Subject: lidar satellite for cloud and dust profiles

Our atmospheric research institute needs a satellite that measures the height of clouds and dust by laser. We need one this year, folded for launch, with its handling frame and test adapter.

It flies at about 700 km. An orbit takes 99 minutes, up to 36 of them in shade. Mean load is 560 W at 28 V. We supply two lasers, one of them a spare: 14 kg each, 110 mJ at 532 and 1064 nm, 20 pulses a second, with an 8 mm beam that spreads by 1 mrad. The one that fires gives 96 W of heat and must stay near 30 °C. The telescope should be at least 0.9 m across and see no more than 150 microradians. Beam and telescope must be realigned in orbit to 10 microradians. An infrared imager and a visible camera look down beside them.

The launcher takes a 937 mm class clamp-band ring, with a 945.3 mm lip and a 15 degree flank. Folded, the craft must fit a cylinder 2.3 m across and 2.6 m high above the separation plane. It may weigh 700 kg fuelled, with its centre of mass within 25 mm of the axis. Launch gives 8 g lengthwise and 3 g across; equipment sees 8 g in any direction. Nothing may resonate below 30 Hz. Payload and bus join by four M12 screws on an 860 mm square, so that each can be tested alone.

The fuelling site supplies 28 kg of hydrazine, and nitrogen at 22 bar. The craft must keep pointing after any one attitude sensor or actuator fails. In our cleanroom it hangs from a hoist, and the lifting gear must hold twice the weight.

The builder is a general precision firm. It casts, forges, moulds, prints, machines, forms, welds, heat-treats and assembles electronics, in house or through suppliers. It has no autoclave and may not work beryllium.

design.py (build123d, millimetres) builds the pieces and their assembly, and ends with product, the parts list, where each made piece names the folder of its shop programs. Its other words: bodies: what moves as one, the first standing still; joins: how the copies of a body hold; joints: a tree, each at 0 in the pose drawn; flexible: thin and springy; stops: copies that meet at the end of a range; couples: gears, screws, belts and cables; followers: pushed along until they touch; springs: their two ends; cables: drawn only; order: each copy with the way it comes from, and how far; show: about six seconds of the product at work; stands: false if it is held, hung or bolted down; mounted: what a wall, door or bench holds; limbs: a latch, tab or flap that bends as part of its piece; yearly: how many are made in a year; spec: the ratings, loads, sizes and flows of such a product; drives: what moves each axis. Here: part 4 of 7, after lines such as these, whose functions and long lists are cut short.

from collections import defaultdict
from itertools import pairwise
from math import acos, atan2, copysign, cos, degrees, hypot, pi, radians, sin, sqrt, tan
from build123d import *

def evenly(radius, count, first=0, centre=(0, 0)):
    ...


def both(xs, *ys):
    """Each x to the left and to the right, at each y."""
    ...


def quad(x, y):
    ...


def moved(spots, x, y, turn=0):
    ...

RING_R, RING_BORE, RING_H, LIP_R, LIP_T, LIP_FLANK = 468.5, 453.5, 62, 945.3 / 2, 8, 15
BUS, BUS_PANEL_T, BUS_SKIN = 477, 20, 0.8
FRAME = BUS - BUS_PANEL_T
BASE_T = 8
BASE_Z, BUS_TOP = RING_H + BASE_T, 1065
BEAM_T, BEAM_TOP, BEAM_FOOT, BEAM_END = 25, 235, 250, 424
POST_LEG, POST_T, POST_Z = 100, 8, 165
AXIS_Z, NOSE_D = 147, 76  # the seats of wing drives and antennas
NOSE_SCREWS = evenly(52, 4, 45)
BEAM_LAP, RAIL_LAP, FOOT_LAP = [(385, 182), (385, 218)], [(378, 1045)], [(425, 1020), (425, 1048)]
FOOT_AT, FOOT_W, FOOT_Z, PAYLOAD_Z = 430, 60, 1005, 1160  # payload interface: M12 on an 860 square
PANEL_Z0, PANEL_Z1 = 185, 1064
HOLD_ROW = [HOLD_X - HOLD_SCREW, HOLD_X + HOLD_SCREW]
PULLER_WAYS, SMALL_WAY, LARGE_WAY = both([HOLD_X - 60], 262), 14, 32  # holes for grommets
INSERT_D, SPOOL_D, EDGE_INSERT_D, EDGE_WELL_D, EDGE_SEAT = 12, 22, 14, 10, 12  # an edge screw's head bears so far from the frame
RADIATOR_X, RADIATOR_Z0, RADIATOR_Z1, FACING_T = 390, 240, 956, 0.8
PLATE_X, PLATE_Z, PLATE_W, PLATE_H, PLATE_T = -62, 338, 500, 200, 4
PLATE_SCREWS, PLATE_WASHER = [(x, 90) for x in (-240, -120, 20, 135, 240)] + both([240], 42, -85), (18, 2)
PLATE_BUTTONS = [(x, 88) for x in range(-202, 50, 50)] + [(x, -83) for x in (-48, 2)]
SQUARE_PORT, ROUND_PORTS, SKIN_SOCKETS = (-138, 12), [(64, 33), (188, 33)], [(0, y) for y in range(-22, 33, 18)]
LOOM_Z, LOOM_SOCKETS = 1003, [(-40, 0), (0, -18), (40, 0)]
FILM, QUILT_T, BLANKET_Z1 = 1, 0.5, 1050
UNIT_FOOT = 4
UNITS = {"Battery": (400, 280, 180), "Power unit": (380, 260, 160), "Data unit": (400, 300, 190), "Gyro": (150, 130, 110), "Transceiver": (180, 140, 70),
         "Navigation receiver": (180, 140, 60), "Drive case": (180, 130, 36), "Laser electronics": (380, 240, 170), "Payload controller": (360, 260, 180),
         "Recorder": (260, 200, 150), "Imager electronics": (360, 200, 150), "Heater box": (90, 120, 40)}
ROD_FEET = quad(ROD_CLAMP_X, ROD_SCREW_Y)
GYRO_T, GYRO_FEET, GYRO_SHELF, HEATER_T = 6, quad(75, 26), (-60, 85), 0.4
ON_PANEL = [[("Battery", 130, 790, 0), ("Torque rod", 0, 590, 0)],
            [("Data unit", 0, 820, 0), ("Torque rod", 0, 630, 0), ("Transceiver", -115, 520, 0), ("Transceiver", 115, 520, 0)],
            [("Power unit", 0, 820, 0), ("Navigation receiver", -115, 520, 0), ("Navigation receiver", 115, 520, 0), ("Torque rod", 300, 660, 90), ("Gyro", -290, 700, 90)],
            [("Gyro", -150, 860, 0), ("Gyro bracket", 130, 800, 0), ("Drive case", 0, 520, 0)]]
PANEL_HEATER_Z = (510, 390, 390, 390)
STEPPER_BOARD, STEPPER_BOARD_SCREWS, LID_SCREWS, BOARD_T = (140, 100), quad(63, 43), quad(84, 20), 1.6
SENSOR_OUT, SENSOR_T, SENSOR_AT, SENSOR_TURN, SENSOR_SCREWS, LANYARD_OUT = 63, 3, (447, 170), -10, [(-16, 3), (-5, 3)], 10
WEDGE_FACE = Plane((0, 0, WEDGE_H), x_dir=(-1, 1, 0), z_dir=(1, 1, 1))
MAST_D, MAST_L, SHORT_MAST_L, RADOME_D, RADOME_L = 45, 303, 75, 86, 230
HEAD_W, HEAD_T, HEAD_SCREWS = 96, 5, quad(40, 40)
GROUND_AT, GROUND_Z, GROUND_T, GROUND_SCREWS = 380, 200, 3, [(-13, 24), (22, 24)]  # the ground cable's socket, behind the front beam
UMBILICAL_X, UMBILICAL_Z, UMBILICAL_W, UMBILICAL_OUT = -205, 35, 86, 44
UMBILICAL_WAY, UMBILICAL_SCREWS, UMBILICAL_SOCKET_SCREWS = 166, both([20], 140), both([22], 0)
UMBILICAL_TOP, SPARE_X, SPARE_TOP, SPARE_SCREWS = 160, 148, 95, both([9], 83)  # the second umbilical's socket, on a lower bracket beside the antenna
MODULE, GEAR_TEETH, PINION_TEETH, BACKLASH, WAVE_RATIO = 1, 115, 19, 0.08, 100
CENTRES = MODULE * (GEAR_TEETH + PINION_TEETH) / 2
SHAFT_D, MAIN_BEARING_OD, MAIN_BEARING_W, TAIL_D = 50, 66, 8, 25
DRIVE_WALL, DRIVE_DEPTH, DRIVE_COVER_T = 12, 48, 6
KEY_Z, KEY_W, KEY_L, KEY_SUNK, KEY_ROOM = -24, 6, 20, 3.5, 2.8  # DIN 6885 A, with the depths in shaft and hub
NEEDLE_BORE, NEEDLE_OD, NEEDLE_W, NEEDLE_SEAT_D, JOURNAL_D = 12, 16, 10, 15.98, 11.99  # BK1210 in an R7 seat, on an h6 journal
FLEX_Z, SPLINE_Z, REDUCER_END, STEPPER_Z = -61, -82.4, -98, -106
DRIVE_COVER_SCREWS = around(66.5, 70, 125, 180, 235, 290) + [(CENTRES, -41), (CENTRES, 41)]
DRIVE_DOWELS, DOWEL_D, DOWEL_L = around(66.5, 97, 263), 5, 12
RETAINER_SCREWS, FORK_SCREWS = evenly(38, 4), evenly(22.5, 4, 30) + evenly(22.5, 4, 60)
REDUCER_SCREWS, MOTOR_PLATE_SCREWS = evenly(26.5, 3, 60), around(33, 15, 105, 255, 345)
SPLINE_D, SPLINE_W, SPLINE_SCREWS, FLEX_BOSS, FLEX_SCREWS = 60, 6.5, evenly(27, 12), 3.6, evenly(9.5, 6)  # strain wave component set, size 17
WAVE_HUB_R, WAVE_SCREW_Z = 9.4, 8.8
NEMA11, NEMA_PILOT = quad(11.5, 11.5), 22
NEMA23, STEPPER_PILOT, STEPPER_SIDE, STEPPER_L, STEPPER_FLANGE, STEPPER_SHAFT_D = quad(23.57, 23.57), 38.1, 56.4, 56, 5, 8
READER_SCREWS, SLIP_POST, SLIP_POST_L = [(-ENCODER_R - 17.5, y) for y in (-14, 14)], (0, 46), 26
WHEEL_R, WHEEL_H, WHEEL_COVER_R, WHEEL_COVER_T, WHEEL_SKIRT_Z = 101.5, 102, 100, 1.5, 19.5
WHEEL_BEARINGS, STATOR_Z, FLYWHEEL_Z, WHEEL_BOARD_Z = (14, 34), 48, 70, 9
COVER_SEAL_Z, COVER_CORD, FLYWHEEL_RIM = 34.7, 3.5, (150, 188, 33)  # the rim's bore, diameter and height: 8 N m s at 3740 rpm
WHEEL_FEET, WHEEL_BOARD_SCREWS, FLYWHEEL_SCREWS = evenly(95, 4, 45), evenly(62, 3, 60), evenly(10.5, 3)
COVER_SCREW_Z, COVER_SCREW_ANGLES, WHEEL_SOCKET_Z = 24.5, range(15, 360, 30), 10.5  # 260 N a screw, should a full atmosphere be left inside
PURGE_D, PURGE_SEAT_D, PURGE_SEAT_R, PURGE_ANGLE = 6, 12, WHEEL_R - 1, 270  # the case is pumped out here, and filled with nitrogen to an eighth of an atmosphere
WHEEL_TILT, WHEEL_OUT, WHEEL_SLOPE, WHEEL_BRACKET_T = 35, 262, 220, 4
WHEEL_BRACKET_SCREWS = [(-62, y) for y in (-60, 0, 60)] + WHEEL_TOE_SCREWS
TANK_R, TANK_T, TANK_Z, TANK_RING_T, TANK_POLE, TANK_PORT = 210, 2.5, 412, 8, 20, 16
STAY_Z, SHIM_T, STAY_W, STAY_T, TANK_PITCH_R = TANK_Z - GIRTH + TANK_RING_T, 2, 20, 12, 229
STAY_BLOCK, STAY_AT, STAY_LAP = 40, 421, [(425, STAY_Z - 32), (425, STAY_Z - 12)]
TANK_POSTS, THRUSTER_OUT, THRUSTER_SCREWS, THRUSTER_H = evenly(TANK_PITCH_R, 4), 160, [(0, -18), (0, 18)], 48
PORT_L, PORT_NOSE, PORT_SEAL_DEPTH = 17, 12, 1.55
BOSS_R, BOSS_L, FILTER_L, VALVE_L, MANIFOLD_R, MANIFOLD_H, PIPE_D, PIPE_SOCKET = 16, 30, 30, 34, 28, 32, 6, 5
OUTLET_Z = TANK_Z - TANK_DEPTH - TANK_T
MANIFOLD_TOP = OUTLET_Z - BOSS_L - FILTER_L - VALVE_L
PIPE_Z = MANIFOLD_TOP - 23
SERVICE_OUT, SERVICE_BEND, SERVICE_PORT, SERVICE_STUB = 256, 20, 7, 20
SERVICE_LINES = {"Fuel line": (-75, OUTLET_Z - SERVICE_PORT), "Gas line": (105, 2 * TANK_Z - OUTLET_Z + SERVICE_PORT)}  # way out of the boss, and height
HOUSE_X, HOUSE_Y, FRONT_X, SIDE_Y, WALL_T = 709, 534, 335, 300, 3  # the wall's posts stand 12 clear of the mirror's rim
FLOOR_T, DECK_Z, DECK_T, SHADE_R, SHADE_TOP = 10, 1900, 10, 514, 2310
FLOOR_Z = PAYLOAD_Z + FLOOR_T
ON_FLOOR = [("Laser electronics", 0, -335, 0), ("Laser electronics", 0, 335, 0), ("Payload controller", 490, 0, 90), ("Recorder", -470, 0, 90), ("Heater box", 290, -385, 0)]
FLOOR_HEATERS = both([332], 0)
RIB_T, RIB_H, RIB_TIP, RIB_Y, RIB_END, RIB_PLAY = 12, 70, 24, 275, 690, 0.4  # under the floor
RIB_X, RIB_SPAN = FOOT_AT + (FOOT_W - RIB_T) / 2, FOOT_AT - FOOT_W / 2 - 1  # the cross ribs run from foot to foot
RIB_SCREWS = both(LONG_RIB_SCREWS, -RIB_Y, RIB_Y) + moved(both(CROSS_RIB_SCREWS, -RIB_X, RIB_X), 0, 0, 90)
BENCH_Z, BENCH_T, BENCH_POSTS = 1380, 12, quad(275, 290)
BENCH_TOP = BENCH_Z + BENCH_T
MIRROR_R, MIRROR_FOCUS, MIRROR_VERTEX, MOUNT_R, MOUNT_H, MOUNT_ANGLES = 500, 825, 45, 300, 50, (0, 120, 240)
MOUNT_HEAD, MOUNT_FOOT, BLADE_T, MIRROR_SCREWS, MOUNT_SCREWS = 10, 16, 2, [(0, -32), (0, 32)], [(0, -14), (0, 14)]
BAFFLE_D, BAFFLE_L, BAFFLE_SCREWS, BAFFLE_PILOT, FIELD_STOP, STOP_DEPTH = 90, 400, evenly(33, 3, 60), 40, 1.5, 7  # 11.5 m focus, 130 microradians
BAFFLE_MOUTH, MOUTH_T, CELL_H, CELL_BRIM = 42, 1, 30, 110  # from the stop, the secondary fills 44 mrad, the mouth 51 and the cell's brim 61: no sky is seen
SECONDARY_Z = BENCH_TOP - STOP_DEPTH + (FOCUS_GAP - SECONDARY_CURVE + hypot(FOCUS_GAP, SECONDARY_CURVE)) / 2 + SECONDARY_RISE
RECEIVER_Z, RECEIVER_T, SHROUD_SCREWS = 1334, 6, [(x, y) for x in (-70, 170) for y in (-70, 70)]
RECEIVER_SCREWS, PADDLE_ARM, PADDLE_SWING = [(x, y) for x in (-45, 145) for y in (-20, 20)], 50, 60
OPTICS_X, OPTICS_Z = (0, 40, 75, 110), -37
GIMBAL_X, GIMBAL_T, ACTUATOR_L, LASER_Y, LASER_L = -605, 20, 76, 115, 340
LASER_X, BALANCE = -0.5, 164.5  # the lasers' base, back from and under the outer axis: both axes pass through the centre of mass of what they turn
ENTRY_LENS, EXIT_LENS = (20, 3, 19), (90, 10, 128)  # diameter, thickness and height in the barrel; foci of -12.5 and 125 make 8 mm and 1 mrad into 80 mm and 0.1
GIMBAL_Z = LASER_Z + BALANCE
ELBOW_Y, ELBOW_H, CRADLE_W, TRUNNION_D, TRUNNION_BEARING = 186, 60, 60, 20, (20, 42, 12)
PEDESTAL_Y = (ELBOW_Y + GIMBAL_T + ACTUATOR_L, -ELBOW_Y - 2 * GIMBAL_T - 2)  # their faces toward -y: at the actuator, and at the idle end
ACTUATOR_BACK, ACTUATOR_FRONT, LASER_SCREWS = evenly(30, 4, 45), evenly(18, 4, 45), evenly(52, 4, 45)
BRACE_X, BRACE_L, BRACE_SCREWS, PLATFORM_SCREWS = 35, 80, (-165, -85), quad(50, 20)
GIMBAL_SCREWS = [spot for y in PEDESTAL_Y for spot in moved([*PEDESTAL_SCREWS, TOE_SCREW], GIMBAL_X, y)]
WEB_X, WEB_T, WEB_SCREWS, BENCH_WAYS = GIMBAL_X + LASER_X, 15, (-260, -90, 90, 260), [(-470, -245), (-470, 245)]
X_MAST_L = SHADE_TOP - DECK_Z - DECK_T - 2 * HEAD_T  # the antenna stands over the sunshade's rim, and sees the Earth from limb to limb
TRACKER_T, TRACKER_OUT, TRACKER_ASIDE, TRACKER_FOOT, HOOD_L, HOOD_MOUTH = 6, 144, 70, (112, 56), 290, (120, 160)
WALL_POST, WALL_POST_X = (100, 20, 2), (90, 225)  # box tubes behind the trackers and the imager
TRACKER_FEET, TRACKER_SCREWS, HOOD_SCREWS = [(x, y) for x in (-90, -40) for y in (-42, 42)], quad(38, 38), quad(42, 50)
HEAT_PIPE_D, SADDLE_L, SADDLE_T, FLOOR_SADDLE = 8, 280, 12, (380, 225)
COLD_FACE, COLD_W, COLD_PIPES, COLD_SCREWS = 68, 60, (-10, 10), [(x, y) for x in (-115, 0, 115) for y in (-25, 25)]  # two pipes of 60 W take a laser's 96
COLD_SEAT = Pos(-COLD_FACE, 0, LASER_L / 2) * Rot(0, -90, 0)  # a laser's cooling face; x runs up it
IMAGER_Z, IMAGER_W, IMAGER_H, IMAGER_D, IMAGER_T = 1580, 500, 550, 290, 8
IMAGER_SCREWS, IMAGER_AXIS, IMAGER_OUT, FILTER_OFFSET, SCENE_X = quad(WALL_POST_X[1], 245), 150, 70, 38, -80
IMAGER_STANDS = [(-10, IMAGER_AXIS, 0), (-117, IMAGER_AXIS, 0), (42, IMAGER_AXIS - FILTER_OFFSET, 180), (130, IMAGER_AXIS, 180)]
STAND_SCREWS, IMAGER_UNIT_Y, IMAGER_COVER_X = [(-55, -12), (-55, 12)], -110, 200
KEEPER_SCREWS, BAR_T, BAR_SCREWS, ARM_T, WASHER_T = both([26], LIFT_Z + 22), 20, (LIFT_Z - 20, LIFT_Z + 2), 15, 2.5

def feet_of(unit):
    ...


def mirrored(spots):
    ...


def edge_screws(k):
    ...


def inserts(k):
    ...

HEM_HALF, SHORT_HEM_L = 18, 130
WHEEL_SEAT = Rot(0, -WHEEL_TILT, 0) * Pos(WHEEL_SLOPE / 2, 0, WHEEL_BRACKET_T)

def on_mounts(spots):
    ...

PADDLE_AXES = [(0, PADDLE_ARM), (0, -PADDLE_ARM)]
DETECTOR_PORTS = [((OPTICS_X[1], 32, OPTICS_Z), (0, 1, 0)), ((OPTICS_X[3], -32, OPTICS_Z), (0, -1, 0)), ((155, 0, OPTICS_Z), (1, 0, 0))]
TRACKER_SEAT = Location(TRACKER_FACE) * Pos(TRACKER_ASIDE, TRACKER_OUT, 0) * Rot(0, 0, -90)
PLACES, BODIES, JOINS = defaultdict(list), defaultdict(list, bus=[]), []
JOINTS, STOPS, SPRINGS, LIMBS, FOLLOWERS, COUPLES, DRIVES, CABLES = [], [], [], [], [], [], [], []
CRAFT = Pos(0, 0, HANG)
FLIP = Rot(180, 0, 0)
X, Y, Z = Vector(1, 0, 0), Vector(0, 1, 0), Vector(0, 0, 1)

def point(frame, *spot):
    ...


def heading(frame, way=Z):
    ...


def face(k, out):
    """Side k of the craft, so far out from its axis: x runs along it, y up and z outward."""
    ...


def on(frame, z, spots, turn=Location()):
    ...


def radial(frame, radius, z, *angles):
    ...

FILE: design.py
class Group:
    """A sub-assembly, with its steps in order."""

    def __init__(self, name, body="bus"):
        self.name, self.body, self.steps = name, body, []

    def put(self, piece, *places, way=Z, far=60, aside=None, body=None, together=False, **joins):
        """Copies that come from way, and before that from aside, in their own axes. joins: kind=the copy, or one copy for each, that they are joined to."""
        names, batches = [], defaultdict(list)
        for k, place in enumerate(places):
            PLACES[piece].append(place)
            names.append(name := f"{piece}-{len(PLACES[piece])}")
            BODIES[body or self.body].append(name)
            batches[tuple(heading(place, way)), aside and tuple(heading(place, aside))].append(name)
            JOINS.extend([name, other if isinstance(other, str) else other[k], kind] for kind, other in joins.items())
        if together:  # a further part of the bought unit before
            self.steps[-1]["put"] += names
        else:
            self.steps += [{"put": batch, "path": [[far * v for v in source], list(side)]} if side else {"put": batch, "from": list(source), "travel": far}
                           for (source, side), batch in batches.items()]
        return names if len(names) > 1 else names[0]

    def wind(self, piece, *places, **joins):
        """Tape that is wound on where it lies."""
        first = len(self.steps)
        self.put(piece, *places, **joins)
        self.steps[first:] = [{"put": step["put"], "in_place": "wound"} for step in self.steps[first:]]

    def screw(self, d, length, places, kind="Screw", body=None, aside=None):
        return self.put(f"{kind} M{d}x{length}", *places, far=length + 2, aside=aside, body=body)

    def bolt(self, length, places):
        """M12 screws, each on a washer."""
        self.put("Washer", *places, far=10)
        self.screw(12, length, [place * Pos(0, 0, WASHER_T) for place in places])

    def bearing(self, name, place, inner_body, outer_body, way=Z, far=60):
        return self.put(f"{name} outer ring", place, way=way, far=far, body=outer_body), self.put(f"{name} inner ring", place, body=inner_body, together=True)

    def fit(self, group, frame, *moves):
        """Another group goes in; its moves, in the frame's axes, lead from its place outward."""
        self.steps += [{"group": group.name, "steps": group.steps}, {"put": [f"@{group.name}"], "path": [heading(frame, move) for move in moves]}]


def joint(name, kind, fixed, moving, frame, **more):
    JOINTS.append({"name": name, "type": kind, "on": fixed, "moves": moving, "at": point(frame), "axis": heading(frame), **more})


def drive(name, by, rated, peak, speed):
    DRIVES.append({"joint": name, "by": list(by), "rated": rated, "peak": peak, "speed": speed, "brake": False})


def mount_unit(group, unit, frame, length=12):
    group.put(unit, frame, far=40)
    group.screw(5, length, on(frame, UNIT_FOOT, feet_of(unit)))


def sun_sensor(group, foot, carrier):
    group.put("Sun sensor", foot * Location(WEDGE_FACE), far=20, glue=group.put("Sensor wedge", foot, far=20, glue=carrier))


def bed_pipes(group, saddle, seat, lanes=(0,), body="bus", **joins):
    """A saddle, with the ends of its heat pipes set in conducting adhesive."""
    bed = Group(f"{saddle} {len(PLACES[saddle]) + 1}".lower(), body)
    bed.put("Heat pipe end", *on(seat, 0, [(0, y) for y in lanes]), way=-Z, far=15, glue=bed.put(saddle, seat, **joins))
    group.fit(bed, seat, 20 * Z)


def small_stepper(group, frame, thickness, length, body, turn=0):
    """A NEMA 11 motor behind a plate whose far face is the frame's z = 0; its shaft stands at turn."""
    place = frame * Pos(0, 0, -thickness)
    motor = group.put("Small stepper case", place, way=-Z, far=25), group.put("Small stepper shaft", place * Rot(0, 0, turn), body=body, together=True)
    group.screw(2.5, length, on(frame, 0, NEMA11))
    return motor


def wing_drive(craft, side, frame):
    """Stepper, strain wave gear, pinion and main gear: 605 to 1."""
    shaft, pinion_body, rotor = f"{side} shaft", f"{side} pinion", f"{side} rotor"
    motor_axis = frame * Pos(CENTRES, 0, 0)
    cover_z = -DRIVE_DEPTH - DRIVE_COVER_T

    motor = Group(f"{side} motor")
    motor.put("Motor plate", motor_axis)
    place = motor_axis * Pos(0, 0, STEPPER_Z)
    by = motor.put("Stepper case", place, way=-Z, far=30), motor.put("Stepper shaft", place, body=rotor, together=True)
    motor.screw(4, 12, on(place, -STEPPER_FLANGE, NEMA23, FLIP))
    wave_set = motor_axis * Pos(0, 0, SPLINE_Z) * FLIP
    generator = motor.put("Wave generator", wave_set, way=-Z, far=15, body=rotor)
    motor.screw(3, 5, radial(wave_set, STEPPER_SHAFT_D / 2 + 4.5, WAVE_SCREW_Z, 0), "Set screw", rotor)

    reducer = Group(f"{side} reducer")
    housing = reducer.put("Reducer housing", motor_axis)
    outer, inner = reducer.bearing("Pinion bearing", motor_axis * Pos(0, 0, FLEX_Z + 3), pinion_body, "bus", -Z)
    pinion = reducer.put("Pinion", motor_axis, way=-Z, far=100, body=pinion_body)
    JOINS.extend([[outer, housing, "glue"], [inner, pinion, "press"]])  # retaining compound
    flexspline = reducer.put("Flexspline", wave_set, far=40, body=pinion_body)
    reducer.screw(4, 10, on(wave_set, SPLINE_Z - FLEX_Z + FLEX_BOSS, FLEX_SCREWS), body=pinion_body)
    reducer.put("Circular spline", wave_set, far=20)
    reducer.screw(3, 12, on(wave_set, SPLINE_W, SPLINE_SCREWS))
    reducer.fit(motor, frame, -25 * Z)
    reducer.screw(3, 16, on(motor_axis, STEPPER_Z, MOTOR_PLATE_SCREWS, FLIP))
    reducer.put("Drive cover", frame, far=30)
    reducer.screw(4, 14, on(motor_axis, -DRIVE_DEPTH, REDUCER_SCREWS))

    unit = Group(f"{side} drive")
    case = unit.put("Drive housing", frame)
    unit.put("Dowel", *on(frame, -DRIVE_DEPTH - 5, DRIVE_DOWELS), way=-Z, far=12, press=case)
    seat = motor_axis * Pos(0, 0, NEEDLE_W + 0.3 - DRIVE_WALL) * FLIP
    unit.put("Needle cup", seat, far=50, press=case)
    unit.put("Needle cage", seat, body=pinion_body, together=True)
    rings = [unit.bearing("Main bearing", frame * Pos(0, 0, k * MAIN_BEARING_W - DRIVE_WALL), shaft, "bus", -Z) for k in (1, 0)]
    hollow_shaft = unit.put("Drive shaft", frame, far=130, body=shaft)
    JOINS.extend([inner, hollow_shaft, "press"] for _, inner in rings)
    unit.put("Key", frame * Pos(SHAFT_D / 2 - KEY_SUNK, 0, KEY_Z) * Rot(0, 90, 0), far=8, body=shaft, press=hollow_shaft)
    unit.put("Bearing retainer", frame * Pos(0, 0, -DRIVE_WALL - 3), way=-Z, far=110)
    unit.screw(3, 8, on(frame, -DRIVE_WALL - 3, RETAINER_SCREWS, FLIP))
    gear = unit.put("Main gear", frame, way=-Z, far=110, body=shaft)
    unit.put("Shaft nut", frame, way=-Z, far=80, body=shaft, glue=hollow_shaft)  # thread locker
    unit.fit(reducer, frame, -90 * Z)
    unit.screw(4, 16, on(frame, cover_z, DRIVE_COVER_SCREWS, FLIP))
    rear = frame * Pos(0, 0, cover_z) * FLIP
    unit.put("Encoder ring", rear * Rot(0, 0, 90), body=shaft)
    unit.put("Encoder reader", rear, together=True)
    unit.screw(4, 6, radial(rear, TAIL_D / 2 + 6, 14.5, 90), "Set screw", shaft)
    unit.screw(3, 16, on(rear, 10, READER_SCREWS))
    unit.put("Slip ring post", frame * Pos(*SLIP_POST, cover_z) * FLIP, far=10)
    slip_ring = rear * Pos(0, 0, SLIP_POST_L - 6)
    unit.put("Slip ring stator", slip_ring, far=45)
    unit.put("Slip ring rotor", slip_ring * Rot(0, 0, 180), body=shaft, together=True)
    unit.screw(4, 6, radial(slip_ring, TAIL_D / 2 + 6, 3, 180), "Set screw", shaft)
    unit.screw(4, 35, on(frame, cover_z - SLIP_POST_L - 2, [SLIP_POST], FLIP))
    craft.fit(unit, frame, -70 * Z, 300 * X)
    craft.screw(6, 30, on(frame, BEAM_T - 7, NOSE_SCREWS))

    joint(f"{side} pinion", "hinge", "bus", pinion_body, motor_axis)
    joint(f"{side} rotor", "hinge", "bus", rotor, motor_axis)
    COUPLES.append({"follows": f"{side} pinion", "drive": f"{side} drive", "ratio": -GEAR_TEETH / PINION_TEETH, "between": [pinion, gear]})
    COUPLES.append({"follows": f"{side} rotor", "drive": f"{side} pinion", "ratio": -WAVE_RATIO, "between": [generator, flexspline], "unit": True})
    drive(f"{side} drive", by, 120, 138, 1)  # half of 0.6 N m, times 605, at 70 and 95 per cent; the strain wave gear's 24 N m set the peak


def reaction_wheel(craft, k):
    name = f"wheel {k + 1}"
    foot = CRAFT * Rot(0, 0, 45 + 90 * k) * Pos(WHEEL_OUT, 0, BASE_Z)
    frame = foot * WHEEL_SEAT
    unit = Group(name)
    base = unit.put("Wheel base", frame)
    unit.put("Wheel board", frame * Pos(0, 0, WHEEL_BOARD_Z))
    unit.screw(3, 6, on(frame, WHEEL_BOARD_Z + BOARD_T, WHEEL_BOARD_SCREWS))
    unit.put("Wheel socket", *radial(frame, WHEEL_R, WHEEL_SOCKET_Z, 90), far=15, glue=base)  # potted, to keep the case sealed
    lower = unit.bearing("Wheel bearing", frame * Pos(0, 0, WHEEL_BEARINGS[0]), name, "bus")
    unit.put("Bearing spacer", frame * Pos(0, 0, WHEEL_BEARINGS[0] + 8))
    stator = unit.put("Wheel stator", frame * Pos(0, 0, STATOR_Z), far=20, glue=base)
    rotor = Group(f"{name} rotor", name)
    shaft = rotor.put("Wheel shaft", frame)
    magnets = rotor.put("Wheel rotor", frame * Pos(0, 0, STATOR_Z), way=-Z, glue=shaft)
    upper = rotor.bearing("Wheel bearing", frame * Pos(0, 0, WHEEL_BEARINGS[1]), name, "bus", -Z)  # pressed on by its inner ring; it slides into the base
    rotor.put("Flywheel", frame, far=40)
    rotor.screw(4, 12, on(frame, FLYWHEEL_Z + 5, FLYWHEEL_SCREWS))
    unit.fit(rotor, frame, 60 * Z)
    JOINS.extend([[lower[0], base, "glue"], [upper[0], base, "glue"], [upper[1], shaft, "press"]])
    unit.put("Wave washer", frame * Pos(0, 0, WHEEL_BEARINGS[0] - 0.5), way=-Z, far=20, body=name)
    unit.put("Lock nut", frame * Pos(0, 0, WHEEL_BEARINGS[0] - 0.5) * FLIP, far=20, body=name)  # the wheel turns both ways
    unit.put("Wheel plug", frame, way=-Z, far=10, glue=base)
    unit.put("Cover seal", frame * Pos(0, 0, COVER_SEAL_Z))
    unit.put("Wheel cover", frame, far=70)
    unit.screw(3, 8, radial(frame, WHEEL_R, COVER_SCREW_Z, *COVER_SCREW_ANGLES), "Button screw")
    unit.put("Purge plug", *radial(frame, PURGE_SEAT_R, WHEEL_SOCKET_Z, PURGE_ANGLE), far=15)
    unit.put("Wheel bracket", foot, way=Vector(heading(Rot(0, -WHEEL_TILT, 0), -Z)), far=20)
    unit.screw(5, 14, on(frame, -WHEEL_BRACKET_T, WHEEL_FEET, FLIP), aside=(0, 180, 0))
    craft.fit(unit, CRAFT, 250 * Z)
    craft.screw(6, 12, on(foot, WHEEL_BRACKET_T, WHEEL_BRACKET_SCREWS))
    joint(name, "hinge", "bus", name, frame)
    drive(name, (stator, magnets), 0.075, 0.14, 22440)  # 0.05 N m an ampere, and 19.6 V at full speed; the board limits the current to 2.8 A


def propulsion(craft):
    """Gas over a diaphragm drives the fuel through filter, latch valve and manifold to four thrusters. Steel meets titanium on an O-ring; the other ports are welded."""
    craft.put("Tank post", *on(CRAFT, BASE_Z, TANK_POSTS))
    craft.screw(8, 20, on(CRAFT, RING_H, TANK_POSTS, FLIP))
    craft.put("Peel shim", *on(CRAFT, STAY_Z - TANK_RING_T - SHIM_T, TANK_POSTS), far=10)  # peeled until the thrusters lie flat on the plate
    module, equator = Group("propulsion"), CRAFT * Pos(0, 0, TANK_Z)
    seats, poles = [], []

    def equip(half, line, turn):
        angle, z = SERVICE_LINES[line]
        side = Rot(0, 0, angle)
        module.put("Tank heater", equator * turn, far=150, glue=half)
        poles.append(equator * side * turn * Pos(0, 0, TANK_Z - OUTLET_Z))
        pipe = module.put(line, CRAFT * side * Pos(0, 0, z), way=X, far=12, weld=module.put("Tank boss", poles[-1], weld=half))
        seats.append(CRAFT * side * Pos(SERVICE_OUT, 0, BASE_Z))
        module.put("Fill valve", seats[-1], way=-Z, far=12, weld=pipe)

    lower = module.put("Tank half", equator * FLIP)
    girth = module.put("Tank ring", equator, weld=lower)
    equip(lower, "Fuel line", FLIP)  # all is welded on before the diaphragm goes in; a chill ring guards its bead from the girth weld
    diaphragm = module.put("Diaphragm", equator, far=TANK_R + 10)
    JOINS.append([module.put("Diaphragm ring", equator, press=diaphragm), girth, "press"])
    upper = module.put("Tank half", equator, weld=girth)  # its rim shuts the diaphragm's ring in
    equip(upper, "Gas line", Location())
    module.put("Port seal", *[pole * Pos(0, 0, BOSS_L - PORT_SEAL_DEPTH / 2) for pole in poles], far=10)
    module.put("Port plug", equator * Pos(0, 0, TANK_Z - OUTLET_Z + BOSS_L), far=15)
    strainer = module.put("Propellant filter", CRAFT * Pos(0, 0, OUTLET_Z - BOSS_L), way=-Z, far=15)
    valve = module.put("Latch valve", CRAFT * Pos(0, 0, MANIFOLD_TOP + VALVE_L), way=-Z, far=15, weld=strainer)
    manifold = module.put("Manifold", CRAFT * Pos(0, 0, MANIFOLD_TOP), way=-Z, far=15, weld=valve)
    arms = [CRAFT * Rot(0, 0, 90 * k) for k in range(4)]
    pipes = module.put("Pipe", *[arm * Pos(0, 0, PIPE_Z) for arm in arms], way=X, far=12, weld=manifold)
    seats += [arm * Pos(THRUSTER_OUT, 0, BASE_Z) for arm in arms]
    module.put("Thruster", *seats[2:], way=X, far=10, weld=pipes)
    module.put("Pressure transducer", *radial(CRAFT, MANIFOLD_R, PIPE_Z, 45), far=15, weld=manifold)
    module.wind("Manifold heater", CRAFT * Pos(0, 0, MANIFOLD_TOP - 11), glue=manifold)  # a strip of foil, wrapped on after the welds
    module.wind("Pipe heater", *PLACES["Pipe"], glue=pipes)
    module.wind("Line heater", *PLACES["Fuel line"], glue="Fuel line-1")
    craft.fit(module, CRAFT, 400 * Z)
    craft.screw(8, 25, on(CRAFT, STAY_Z, TANK_POSTS))
    craft.screw(4, 14, [place for seat in seats for place in on(seat, -BASE_T, THRUSTER_SCREWS, FLIP)])
    craft.put("Base blanket", CRAFT * Pos(0, 0, RING_H - FILM), way=-Z, far=230, glue="Base plate-1")


def bus_frame(craft):
    posts = [CRAFT * Rot(0, 0, 90 * k) for k in range(4)]
    craft.put("Corner post", *[p * Pos(-FRAME, -FRAME, 0) for p in posts], way=Vector(-1, -1, 0).normalized(), far=80)
    craft.screw(6, 20, [s for k in range(4) for s in on(face(k, FRAME), 0, mirrored(BEAM_LAP))], "Countersunk screw")
    craft.put("Stay block", *[p * Pos(POST_T - FRAME, POST_T - FRAME, 0) for p in posts], way=Vector(1, 1, 0).normalized(), far=20)
    craft.screw(6, 20, [s for k in range(4) for s in on(face(k, FRAME), 0, mirrored(STAY_LAP))], "Countersunk screw")
    stays = [p * Rot(0, 0, 45) * Pos(0, 0, STAY_Z) for p in posts]
    craft.put("Tank stay", *stays, far=20)
    craft.screw(8, 25, [stay * Pos(STAY_AT * sqrt(2), 0, STAY_T) for stay in stays])
    craft.screw(8, 30, [stay * Pos(TANK_PITCH_R, 0, STAY_T) for stay in stays])
    craft.put("Nut", *[stay * Pos(TANK_PITCH_R, 0, -TANK_RING_T) * FLIP for stay in stays], far=15, aside=(0, 100, 0))
    craft.put("Payload foot", *[p * Pos(-FOOT_AT, -FOOT_AT, 0) for p in posts], far=70)
    craft.screw(6, 20, [s for k in range(4) for s in on(face(k, FRAME), 0, mirrored(FOOT_LAP))], "Countersunk screw")
    craft.put("Top rail", *[face(k, FRAME - BEAM_T) for k in range(4)], way=Y)
    craft.screw(6, 20, [s for k in range(4) for s in on(face(k, FRAME), 0, mirrored(RAIL_LAP))], "Countersunk screw")


def bus_panel(craft, k):
    inside = face(k, FRAME)
    panel = Group(f"bus panel {k}")
    name = ("Front", "Right", "Back", "Left")[k]
    core = panel.put(f"{name} core", inside * Pos(0, 0, BUS_SKIN))
    panel.put("Insert", *on(inside, 0, inserts(k)), far=25, glue=core)
    panel.put("Edge insert", *on(inside, 0, edge_screws(k)), far=25, glue=core)
    panel.put("Panel heater", inside * Pos(0, PANEL_HEATER_Z[k], 0) * FLIP, glue=panel.put(f"{name} skin", inside, way=-Z, glue=core))
    skin = panel.put(f"{name} skin", inside * Pos(0, 0, BUS_PANEL_T - BUS_SKIN), glue=core)
    if k % 2:
        panel.put("Long grommet", *on(inside, 0, PULLER_WAYS), way=-Z, far=25, glue=core)
    for unit, x, y, turn in ON_PANEL[k]:
        frame = inside * Pos(x, y, 0) * Rot(0, 0, turn) * FLIP
        if unit == "Torque rod":
            panel.put(unit, frame)
            panel.screw(5, 55, on(frame, 36, ROD_FEET))
        elif unit == "Gyro bracket":
            panel.put(unit, frame)
            panel.screw(5, 20, on(frame, GYRO_T, GYRO_FEET))
            mount_unit(panel, "Gyro", frame * Pos(0, *GYRO_SHELF) * Rot(90, 0, 0), 10)
        else:
            mount_unit(panel, unit, frame, 20)
        if unit == "Battery":  # with the panel's own, these make up what its radiator sheds at 15 C
            sides = [frame * Rot(0, 0, turn) * Pos(0, -UNITS[unit][1] / 2, 90) * Rot(90, 0, 0) for turn in (0, 180)]
            panel.put("Strip heater", *sides, far=10, glue="Battery-1")
        if unit == "Drive case":
            panel.put("Stepper board", frame * Pos(0, 0, 10), far=40)
            panel.screw(3, 6, on(frame, 10 + BOARD_T, STEPPER_BOARD_SCREWS))
            panel.put("Drive lid", frame * Pos(0, 0, UNITS[unit][2]))
            panel.screw(3, 8, on(frame, UNITS[unit][2] + 2, LID_SCREWS))
    craft.fit(panel, inside, 250 * Z)
    craft.screw(5, 20, on(inside, EDGE_SEAT, [(x, y) for x, y in edge_screws(k) if not (k % 2 and abs(x) in HOLD_ROW)]))
    return skin


def antenna(craft, k, mast):
    frame = face(k, FRAME - BEAM_T) * Pos(0, AXIS_Z, 0)
    end = frame * Pos(0, 0, MAST_L if mast == "Antenna mast" else SHORT_MAST_L)
    tip = end * Pos(0, 0, HEAD_T)
    unit = Group(f"antenna {k}")
    stem = unit.put(mast, frame)
    unit.put("Mast flange", end, glue=stem)
    head = unit.put("Antenna head", tip)
    unit.screw(4, 10, on(tip, HEAD_T, HEAD_SCREWS), "Button screw")
    unit.put("Helix", tip * Pos(0, 0, HEAD_T + 8), glue=head)
    radome = unit.put("Radome", tip * Pos(0, 0, HEAD_T), far=220, glue=head)
    unit.put("Antenna cap", tip * Pos(0, 0, HEAD_T + RADOME_L), far=30, glue=radome)
    craft.fit(unit, frame, 60 * Z)
    JOINS.append([stem, f"Antenna foot-{1 + k // 2}", "glue"])


def ground_socket(craft):
    """The ground cable is unplugged from below, through the open corner of the base."""
    frame, seat = face(0, FRAME - BEAM_T) * Pos(GROUND_AT, GROUND_Z, 0), CRAFT * Pos(GROUND_AT, -GROUND_AT, GROUND_Z)
    unit = Group("ground socket")
    unit.put("Ground socket", seat * Pos(0, 0, GROUND_T), glue=unit.put("Ground bracket", frame))
    craft.fit(unit, frame, -40 * Z)
    craft.screw(4, 14, on(frame, -GROUND_T, GROUND_SCREWS, FLIP))
    craft.put("Ground plug", seat * Pos(0, 0, -94), way=-Z, far=20)

def bus_outside(craft, skins):
    """Radiators, ports, blankets and what hangs under the bus."""
    for k, skin in enumerate(skins):
        wall = face(k, BUS)
        facing = craft.put("Radiator" if k else "Ported radiator", wall, glue=skin)
        bands = craft.put("Band blanket", *on(wall, 0, both([144.5 if k % 2 else 245], RADIATOR_Z1 + 54), Rot(0, 0, 90)), glue=skin)
        corner = craft.put("Corner blanket", CRAFT * Rot(0, 0, 90 * k) * Pos(BUS, -BUS, (PANEL_Z0 + BLANKET_Z1) / 2) * Rot(0, 0, 45) * Rot(90, 0, 0), glue=skin)
        if k % 2 == 0:
            tabs = craft.put("Tab blanket", *on(wall, FACING_T, both([RADIATOR_X - 26], 570)), glue=facing)
        if k == 0:
            craft.put("Button", *on(wall, QUILT_T, both([285, 358], RADIATOR_Z1 + 6)), glue=2 * bands)
            craft.put("Fastening tab", *on(wall, QUILT_T, both([116], 1025)), glue=bands)
            craft.put("Button", *on(wall, FACING_T + QUILT_T, both([RADIATOR_X - 5], 535, 605)), glue=2 * tabs)
            craft.put("Button", *on(wall, QUILT_T / sqrt(2), [(RADIATOR_X + 10, z) for z in (250, 450, 715, 860, 960)]), glue=corner)
        bracket = face(k, FRAME) * Pos(*SENSOR_AT, 0) * Rot(0, 0, SENSOR_TURN)
        holder = craft.put("Sensor bracket", bracket)
        craft.screw(4, 10, on(bracket, SENSOR_T, SENSOR_SCREWS))
        sun_sensor(craft, bracket * Pos(-12, -30, SENSOR_OUT + SENSOR_T) * Rot(0, 0, -90 - SENSOR_TURN), holder)
    front = face(0, BUS)
    ported = front * Pos(PLATE_X, PLATE_Z, 0)
    plate = craft.put("Ported plate", ported)
    craft.put("Large washer", *on(ported, PLATE_T, PLATE_SCREWS), far=10)
    craft.screw(5, 16, on(ported, PLATE_T + PLATE_WASHER[1], PLATE_SCREWS), "Button screw")
    craft.put("Button", *on(ported, PLATE_T, PLATE_BUTTONS), glue=plate)
    craft.put("Button", *on(front, 0, [(x, RADIATOR_Z0 - 6) for x in (-324, 213, 289)]), glue=skins[0])
    craft.put("Skin socket", *on(ported, PLATE_T, moved(SKIN_SOCKETS, *SQUARE_PORT)), glue=plate)
    craft.put("Square bezel", *on(ported, PLATE_T, [SQUARE_PORT]), glue=plate)
    craft.put("Round bezel", *on(ported, PLATE_T, ROUND_PORTS), glue=plate)
    craft.put("Arming plug", *on(ported, PLATE_T, ROUND_PORTS[:1]), glue=plate)
    craft.put("Battery plug", *on(ported, PLATE_T, ROUND_PORTS[1:]), glue=plate)
    craft.put("Foil hem", front * Pos(115, PANEL_Z0 + 6, 0) * Rot(0, 0, 90), glue=skins[0])
    craft.put("Short hem", front * Pos(-320, PANEL_Z0 + 6, 0) * Rot(0, 0, 90), glue=skins[0])
    slope = degrees(atan2(POST_Z - BASE_Z, BEAM_END - BEAM_FOOT))
    craft.put("Short hem", *[face(0, FRAME) * Pos(way * BEAM_FOOT, BASE_Z, 0) * Rot(0, 0, way * (slope - 90)) * Pos(-way * HEM_HALF, 24 + SHORT_HEM_L / 2, 0) for way in (-1, 1)],
              far=12, aside=(0, -30, 0), glue="Base beam-1")
    loom = front * Pos(0, LOOM_Z, 0)
    craft.put("Loom plug", *on(loom, 3, LOOM_SOCKETS), glue=craft.put("Loom plate", loom, glue=skins[0]))

    frame = face(0, FRAME) * Pos(UMBILICAL_X, 0, 0)
    shelf = frame * Pos(0, UMBILICAL_Z, UMBILICAL_OUT) * Rot(-90, 0, 0)
    unit = Group("umbilical")
    unit.put("Umbilical shelf", shelf, way=-Z, weld=unit.put("Umbilical bracket", frame))
    unit.put("Umbilical socket", shelf * Pos(0, 0, 4), far=130)
    unit.screw(3, 6, on(shelf, 6, UMBILICAL_SOCKET_SCREWS))
    lead = unit.put("Umbilical lead", shelf * Pos(0, 0, -3), way=-Z, far=20)
    unit.put("Dust cap", shelf * Pos(0, 0, -225), way=-Z, far=15, press=lead)
    craft.fit(unit, frame, 100 * Z)
    craft.screw(5, 12, on(frame, 2, UMBILICAL_SCREWS))
    frame, shelf = (Pos(SPARE_X - UMBILICAL_X, 0, 0) * place for place in (frame, shelf))
    unit = Group("second umbilical")
    unit.put("Umbilical shelf", shelf, way=-Z, weld=unit.put("Low bracket", frame))
    craft.fit(unit, frame, 100 * Z)
    craft.screw(5, 12, on(frame, 2, SPARE_SCREWS))
    craft.put("Umbilical socket", shelf * Pos(0, 0, 4), far=30)
    craft.screw(3, 6, on(shelf, 6, UMBILICAL_SOCKET_SCREWS))
    craft.put("Socket cap", shelf * Pos(0, 0, -2), way=-Z, far=20)


def receiver(bench):
    """Shutter, depolariser, collimator, splitters and three detectors, under the bench."""
    frame = CRAFT * Pos(0, 0, RECEIVER_Z)
    top = frame * Pos(0, 0, RECEIVER_T)
    unit = Group("receiver")
    body = unit.put("Receiver block", frame)
    for piece, x in zip(("Fold prism", "Dichroic", "Etalon", "Polariser"), OPTICS_X):
        unit.put(piece, frame * Pos(x, 0, OPTICS_Z - 15), glue=body)
    for piece, (spot, out) in zip(("Avalanche diode", "Photomultiplier", "Photomultiplier"), DETECTOR_PORTS):
        unit.put(piece, frame * Location(Plane(spot, z_dir=out)), far=10, glue=body)
    plate = unit.put("Receiver plate", frame)
    unit.screw(4, 14, on(top, 0, RECEIVER_SCREWS))
    unit.put("Collimator", frame, glue=plate)
    for name, axis, way in zip(("shutter", "depolariser"), PADDLE_AXES, (-1, 1)):
        seat = top * Pos(*axis, 0)
        motor = small_stepper(unit, seat * Rot(0, 0, 90 - 90 * way), RECEIVER_T, 8, name, way * (90 - PADDLE_SWING) + 90 * (1 + way))
        blade = seat * Rot(0, 0, way * (90 - PADDLE_SWING)) * (Pos(0, 0, 3) if way < 0 else Pos(0, 0, 14) * FLIP)
        paddle = unit.put(f"{name.capitalize()} paddle", blade, way=-way * Z, far=20, body=name)
        unit.screw(3, 5, radial(blade, 7, 7, 180), "Set screw", name)
        joint(name, "hinge", "bus", name, seat if way > 0 else seat * FLIP, range=[0, PADDLE_SWING])
        drive(name, motor, 0.03, 0.06, 90)
    unit.put("Depolariser", blade * Pos(PADDLE_ARM, 0, 0), way=-Z, body=name, glue=paddle)
    unit.put("Panel heater", frame * Pos(50, 0, -60) * FLIP, far=10, glue=body)
    bench.put("Receiver shroud", top, way=-Z)
    bench.fit(unit, frame, -80 * Z)
    bench.screw(5, 55, on(frame, 0, SHROUD_SCREWS, FLIP))


def payload_core(craft):
    core = Group("payload")
    floor = CRAFT * Pos(0, 0, FLOOR_Z)
    plate = core.put("Payload floor", CRAFT * Pos(0, 0, PAYLOAD_Z))
    core.put("Long rib", *[face(k, RIB_Y) * Pos(0, PAYLOAD_Z, 0) for k in (0, 2)], way=-Y, glue=plate)  # epoxy takes the shear between ribs and floor
    core.put("Cross rib", *[face(k, RIB_X) * Pos(0, PAYLOAD_Z, 0) for k in (1, 3)], way=-Y, far=RIB_H + 10, glue=plate)
    core.screw(6, 20, on(floor, 0, RIB_SCREWS), "Countersunk screw")
    for way in (-1, 1):
        bed_pipes(core, "Pipe saddle", floor * Pos(FLOOR_SADDLE[0], way * FLOOR_SADDLE[1], 0), glue=plate)
    core.put("Strip heater", *on(floor, 0, FLOOR_HEATERS, Rot(0, 0, 90)), glue=plate)
    for unit, x, y, turn in ON_FLOOR:
        mount_unit(core, unit, floor * Pos(x, y, 0) * Rot(0, 0, turn))

    bench, top = Group("lidar"), CRAFT * Pos(0, 0, BENCH_TOP)
    plate = bench.put("Optical bench", CRAFT * Pos(0, 0, BENCH_Z))
    bench.put("Bench post", *on(floor, 0, BENCH_POSTS), way=-Z)
    bench.put("Bench web", floor * Pos(WEB_X, 0, 0) * Rot(0, 0, 90) * Rot(90, 0, 0), way=-Y)
    supports = BENCH_POSTS + [(WEB_X, y) for y in WEB_SCREWS]
    bench.screw(8, 25, on(top, 0, supports))
    bench.put("Field stop", top, far=15, glue=plate)
    primary = Group("primary")
    primary.put("Primary mirror", top * Pos(0, 0, MOUNT_H))
    for angle in MOUNT_ANGLES:
        seat, flexure = top * Rot(0, 0, angle) * Pos(MOUNT_R, 0, 0), Group(f"mirror mount {angle}")
        flexure.put("Dowel", seat * Pos(0, 0, MOUNT_H - DOWEL_L / 2), seat * Pos(0, 0, DOWEL_L / 2) * FLIP, far=12, press=flexure.put("Mirror mount", seat))
        primary.fit(flexure, seat, -20 * Z)
        primary.screw(6, 20, on(seat, MOUNT_H - MOUNT_HEAD, MIRROR_SCREWS, FLIP))
    bench.fit(primary, top, 30 * Z)
    bench.screw(6, 20, on(top, -BENCH_T, on_mounts(MOUNT_SCREWS), FLIP))
    bench.put("Focus shim", top, far=200)
    tower = Group("secondary tower")
    baffle = tower.put("Baffle", top * Pos(0, 0, SHIM_T))
    tower.put("Baffle foot", top * Pos(0, 0, SHIM_T), way=-Z, far=25, weld=baffle)
    tower.put("Baffle stop", top * Pos(0, 0, SHIM_T + BAFFLE_L - MOUTH_T), far=10, weld=baffle)
    cell = tower.put("Secondary cell", CRAFT * Pos(0, 0, SECONDARY_Z))
    vanes = tower.put("Vane", *[CRAFT * Rot(0, 0, 120 * k) * Rot(90, 0, 0) for k in range(3)], way=X, weld=baffle)
    JOINS.extend([vane, cell, "weld"] for vane in vanes)
    tower.put("Secondary mirror", CRAFT * Pos(0, 0, SECONDARY_Z), way=-Z, far=40, aside=(-120, 0, 0), glue=cell)  # bonded in a jig, true to the foot's bore; the boresight takes up the rest
    bench.fit(tower, top, 190 * Z)
    bench.screw(5, 25, on(top, -BENCH_T, BAFFLE_SCREWS, FLIP))
    receiver(bench)
    boresight(bench)
    core.fit(bench, CRAFT, 150 * Z)
    core.screw(8, 25, on(CRAFT, PAYLOAD_Z, supports, FLIP))
    craft.fit(core, CRAFT, 60 * Z)
    craft.bolt(30, on(floor, 0, quad(FOOT_AT, FOOT_AT)))


def boresight(bench):
    """Two crossed actuators tilt both lasers about their centre of mass, so that no acceleration loads the gears."""
    centre, outer, inner = CRAFT * Pos(GIMBAL_X, 0, GIMBAL_Z), "boresight y", "boresight x"
    mount = Group("boresight")

    def pedestal(group, y):
        place = centre * Pos(0, y, 0)
        plate = group.put("Gimbal pedestal", place)
        group.put("Pedestal brace", place, way=-Y, far=20)
        group.screw(8, 35, [place * Pos(BRACE_X, GIMBAL_T, z) * Rot(-90, 0, 0) for z in BRACE_SCREWS])
        return plate

    def actuator(frame, fixed, name):
        by = mount.put("Actuator case", frame, far=20, body=fixed), mount.put("Actuator output", frame, body=name, together=True)
        mount.screw(5, 30, on(frame, -GIMBAL_T, ACTUATOR_BACK, FLIP), body=fixed)
        joint(name, "hinge", fixed, name, frame, range=[-1, 1])
        drive(name, by, 24, 54, 0.1)
        return on(frame, ACTUATOR_L + GIMBAL_T, ACTUATOR_FRONT)
    pedestal(mount, PEDESTAL_Y[0])
    screws = actuator(centre * Pos(0, PEDESTAL_Y[0], 0) * Rot(90, 0, 0), "bus", outer)
    elbow = mount.put("Gimbal elbow", centre, way=-Y, far=20, body=outer)
    mount.screw(5, 30, screws, body=outer)
    trunnion = centre * Pos(0, -ELBOW_Y, 0) * Rot(90, 0, 0)
    pin = mount.put("Gimbal pin", trunnion, way=-Z, far=45, body=outer, press=elbow)
    rings = mount.bearing("Gimbal bearing", trunnion * Pos(0, 0, GIMBAL_T + 2), outer, "bus", far=20)
    idler = Group("idle pedestal")
    JOINS.extend([[rings[1], pin, "press"], [rings[0], pedestal(idler, PEDESTAL_Y[1]), "glue"]])  # retaining compound
    mount.fit(idler, centre, -20 * Y)
    screws = actuator(centre * Pos(LASER_X + ACTUATOR_L, 0, 0) * Rot(0, -90, 0), outer, inner)
    mount.put("Gimbal cradle", centre * Pos(LASER_X, 0, 0), way=-X, far=20, body=inner)
    mount.screw(5, 30, screws, body=inner)
    deck = centre * Pos(LASER_X, 0, -BALANCE)
    mount.put("Laser platform", deck * Pos(0, 0, -GIMBAL_T), way=-Z, far=20, body=inner)
    mount.screw(8, 35, on(deck, -GIMBAL_T, PLATFORM_SCREWS, FLIP), body=inner)
    for y in (-LASER_Y, LASER_Y):
        laser = mount.put("Laser", deck * Pos(0, y, 0), way=-X, far=150, body=inner)
        mount.screw(5, 30, on(deck, -GIMBAL_T, moved(LASER_SCREWS, 0, y), FLIP), body=inner)
        cold = deck * Pos(0, y, 0) * COLD_SEAT
        bed_pipes(mount, "Laser saddle", cold, COLD_PIPES, inner)
        mount.screw(4, 20, on(cold, SADDLE_T, COLD_SCREWS), body=inner)
        mount.put("Strip heater", cold * Pos(0, 0, SADDLE_T), far=10, body=inner, glue=f"Laser saddle-{1 + (y > 0)}")
        expander, nose = Group(f"expander {y}", inner), deck * Pos(0, y, LASER_L)
        barrel = expander.put("Expander barrel", nose, glue=laser)
        expander.put("Diverging lens", nose * Pos(0, 0, ENTRY_LENS[2]), way=-Z, far=30, glue=barrel)
        expander.put("Expander lens", nose * Pos(0, 0, EXIT_LENS[2]), glue=barrel)
        mount.fit(expander, nose, 30 * Z)
    bench.fit(mount, centre, 250 * Z)
    bench.screw(8, 25, on(CRAFT, BENCH_Z, GIMBAL_SCREWS, FLIP))


def imager(wall):
    """Scene mirror, lens, filter wheel and detector in a row."""
    frame = face(2, HOUSE_Y) * Pos(0, IMAGER_Z, 0)
    top = frame * Pos(0, 0, IMAGER_T)
    unit = Group("imager")
    plate = unit.put("Imager plate", frame)
    mount_unit(unit, "Imager electronics", top * Pos(0, IMAGER_UNIT_Y, 0), 10)
    feet = [top * Pos(x, y, 0) * Rot(0, 0, turn) for x, y, turn in IMAGER_STANDS]
    axes = [foot * Pos(0, 0, IMAGER_OUT) * Rot(0, 90, 0) for foot in feet]
    for foot, axis, part in zip(feet, axes, ("Imager lens", "scene mirror", "filter wheel", "Microbolometer")):
        station = Group(f"{part} station")
        stand = station.put("Imager stand", foot)
        if part == "scene mirror":
            by = small_stepper(station, axis * Rot(0, 0, 90), 3, 5, part)
            station.put("Scene mirror", axis * Pos(0, 0, 4) * Rot(0, 0, 90), far=20, body=part)
            station.screw(4, 12, radial(axis, 14, 11, 90), "Set screw", part)
            joint(part, "hinge", "bus", part, axis, range=[0, 180])
            drive(part, by, 0.03, 0.06, 90)
        elif part == "filter wheel":
            by = small_stepper(station, axis * Rot(0, 0, 180), 3, 5, part)
            hub = axis * Pos(0, 0, 4) * Rot(0, 0, 180)
            station.put("Filter", *on(hub, 8.5, evenly(FILTER_OFFSET, 3, 90)), body=part, glue=station.put("Filter wheel", hub, far=20, body=part))
            station.screw(3, 5, radial(hub, 7, 4, 0), "Set screw", part)
            joint(part, "hinge", "bus", part, axis)
            drive(part, by, 0.03, 0.06, 180)
        else:
            station.put(part, axis if part == "Imager lens" else axis * Pos(0, 0, -3) * FLIP, far=10, glue=stand)
        unit.fit(station, top, 140 * Z)
        unit.screw(4, 10, on(foot, 3, STAND_SCREWS))
    unit.put("Blackbody", top * Pos(SCENE_X, IMAGER_AXIS - 60, 0), far=120, glue=plate)
    hood = Group("imager hood")
    cover = hood.put("Imager cover", frame)
    hood.put("Imager side", *[frame * Pos(way * IMAGER_W / 2, 0, IMAGER_D / 2) * Rot(0, 90 * way, 0) for way in (-1, 1)], weld=cover)
    unit.fit(hood, frame, IMAGER_D * Z)
    unit.screw(3, 6, [frame * Rot(0, 0, turn) * Pos(x, IMAGER_H / 2 + 2, IMAGER_T / 2) * Rot(-90, 0, 0) for turn in (0, 180) for x in (-IMAGER_COVER_X, IMAGER_COVER_X)], "Button screw")
    wall.fit(unit, frame, 60 * Z)
    wall.put("Screw M5x12", *on(frame, -WALL_T - WALL_POST[2], IMAGER_SCREWS, FLIP), far=35)


def star_tracker(wall, x, z, turn):
    foot = face(0, HOUSE_Y) * Pos(x, z, 0) * Rot(0, 0, turn)
    axis = foot * TRACKER_SEAT
    unit = Group(f"tracker {z}")
    bracket = unit.put("Tracker bracket", foot)
    unit.put("Tracker gusset", foot * Pos(0, 8, 0) * Rot(90, 0, 0), far=80, weld=bracket)
    unit.put("Star tracker", axis * Pos(0, 0, -TRACKER_T), way=-Z, far=45)
    unit.screw(4, 12, on(axis, 0, TRACKER_SCREWS))
    unit.put("Hood insert", *on(axis, HOOD_L - 8, HOOD_SCREWS), far=12, glue=unit.put("Tracker hood", axis, glue=bracket))
    unit.put("Hood cover", axis * Pos(0, 0, HOOD_L))
    unit.put("Cover screw", *on(axis, HOOD_L + 4, HOOD_SCREWS), far=15)
    wall.fit(unit, foot, 60 * Z)
    wall.put("Screw M5x12", *on(foot, -WALL_T - WALL_POST[2], TRACKER_FEET, FLIP), far=35)


def x_band_antenna(roof, foot):
    low, high = foot * Pos(0, 0, HEAD_T), foot * Pos(0, 0, HEAD_T + X_MAST_L)
    unit = Group("X-band antenna")
    unit.put("Mast flange", low * FLIP, high, glue=unit.put("X-band mast", low))
    unit.put("X-band antenna", high * Pos(0, 0, HEAD_T), far=20)
    unit.screw(4, 10, on(high, 2 * HEAD_T, HEAD_SCREWS), "Button screw")
    roof.fit(unit, foot, 20 * Z)
    roof.screw(4, 16, on(foot, -DECK_T, HEAD_SCREWS, FLIP))
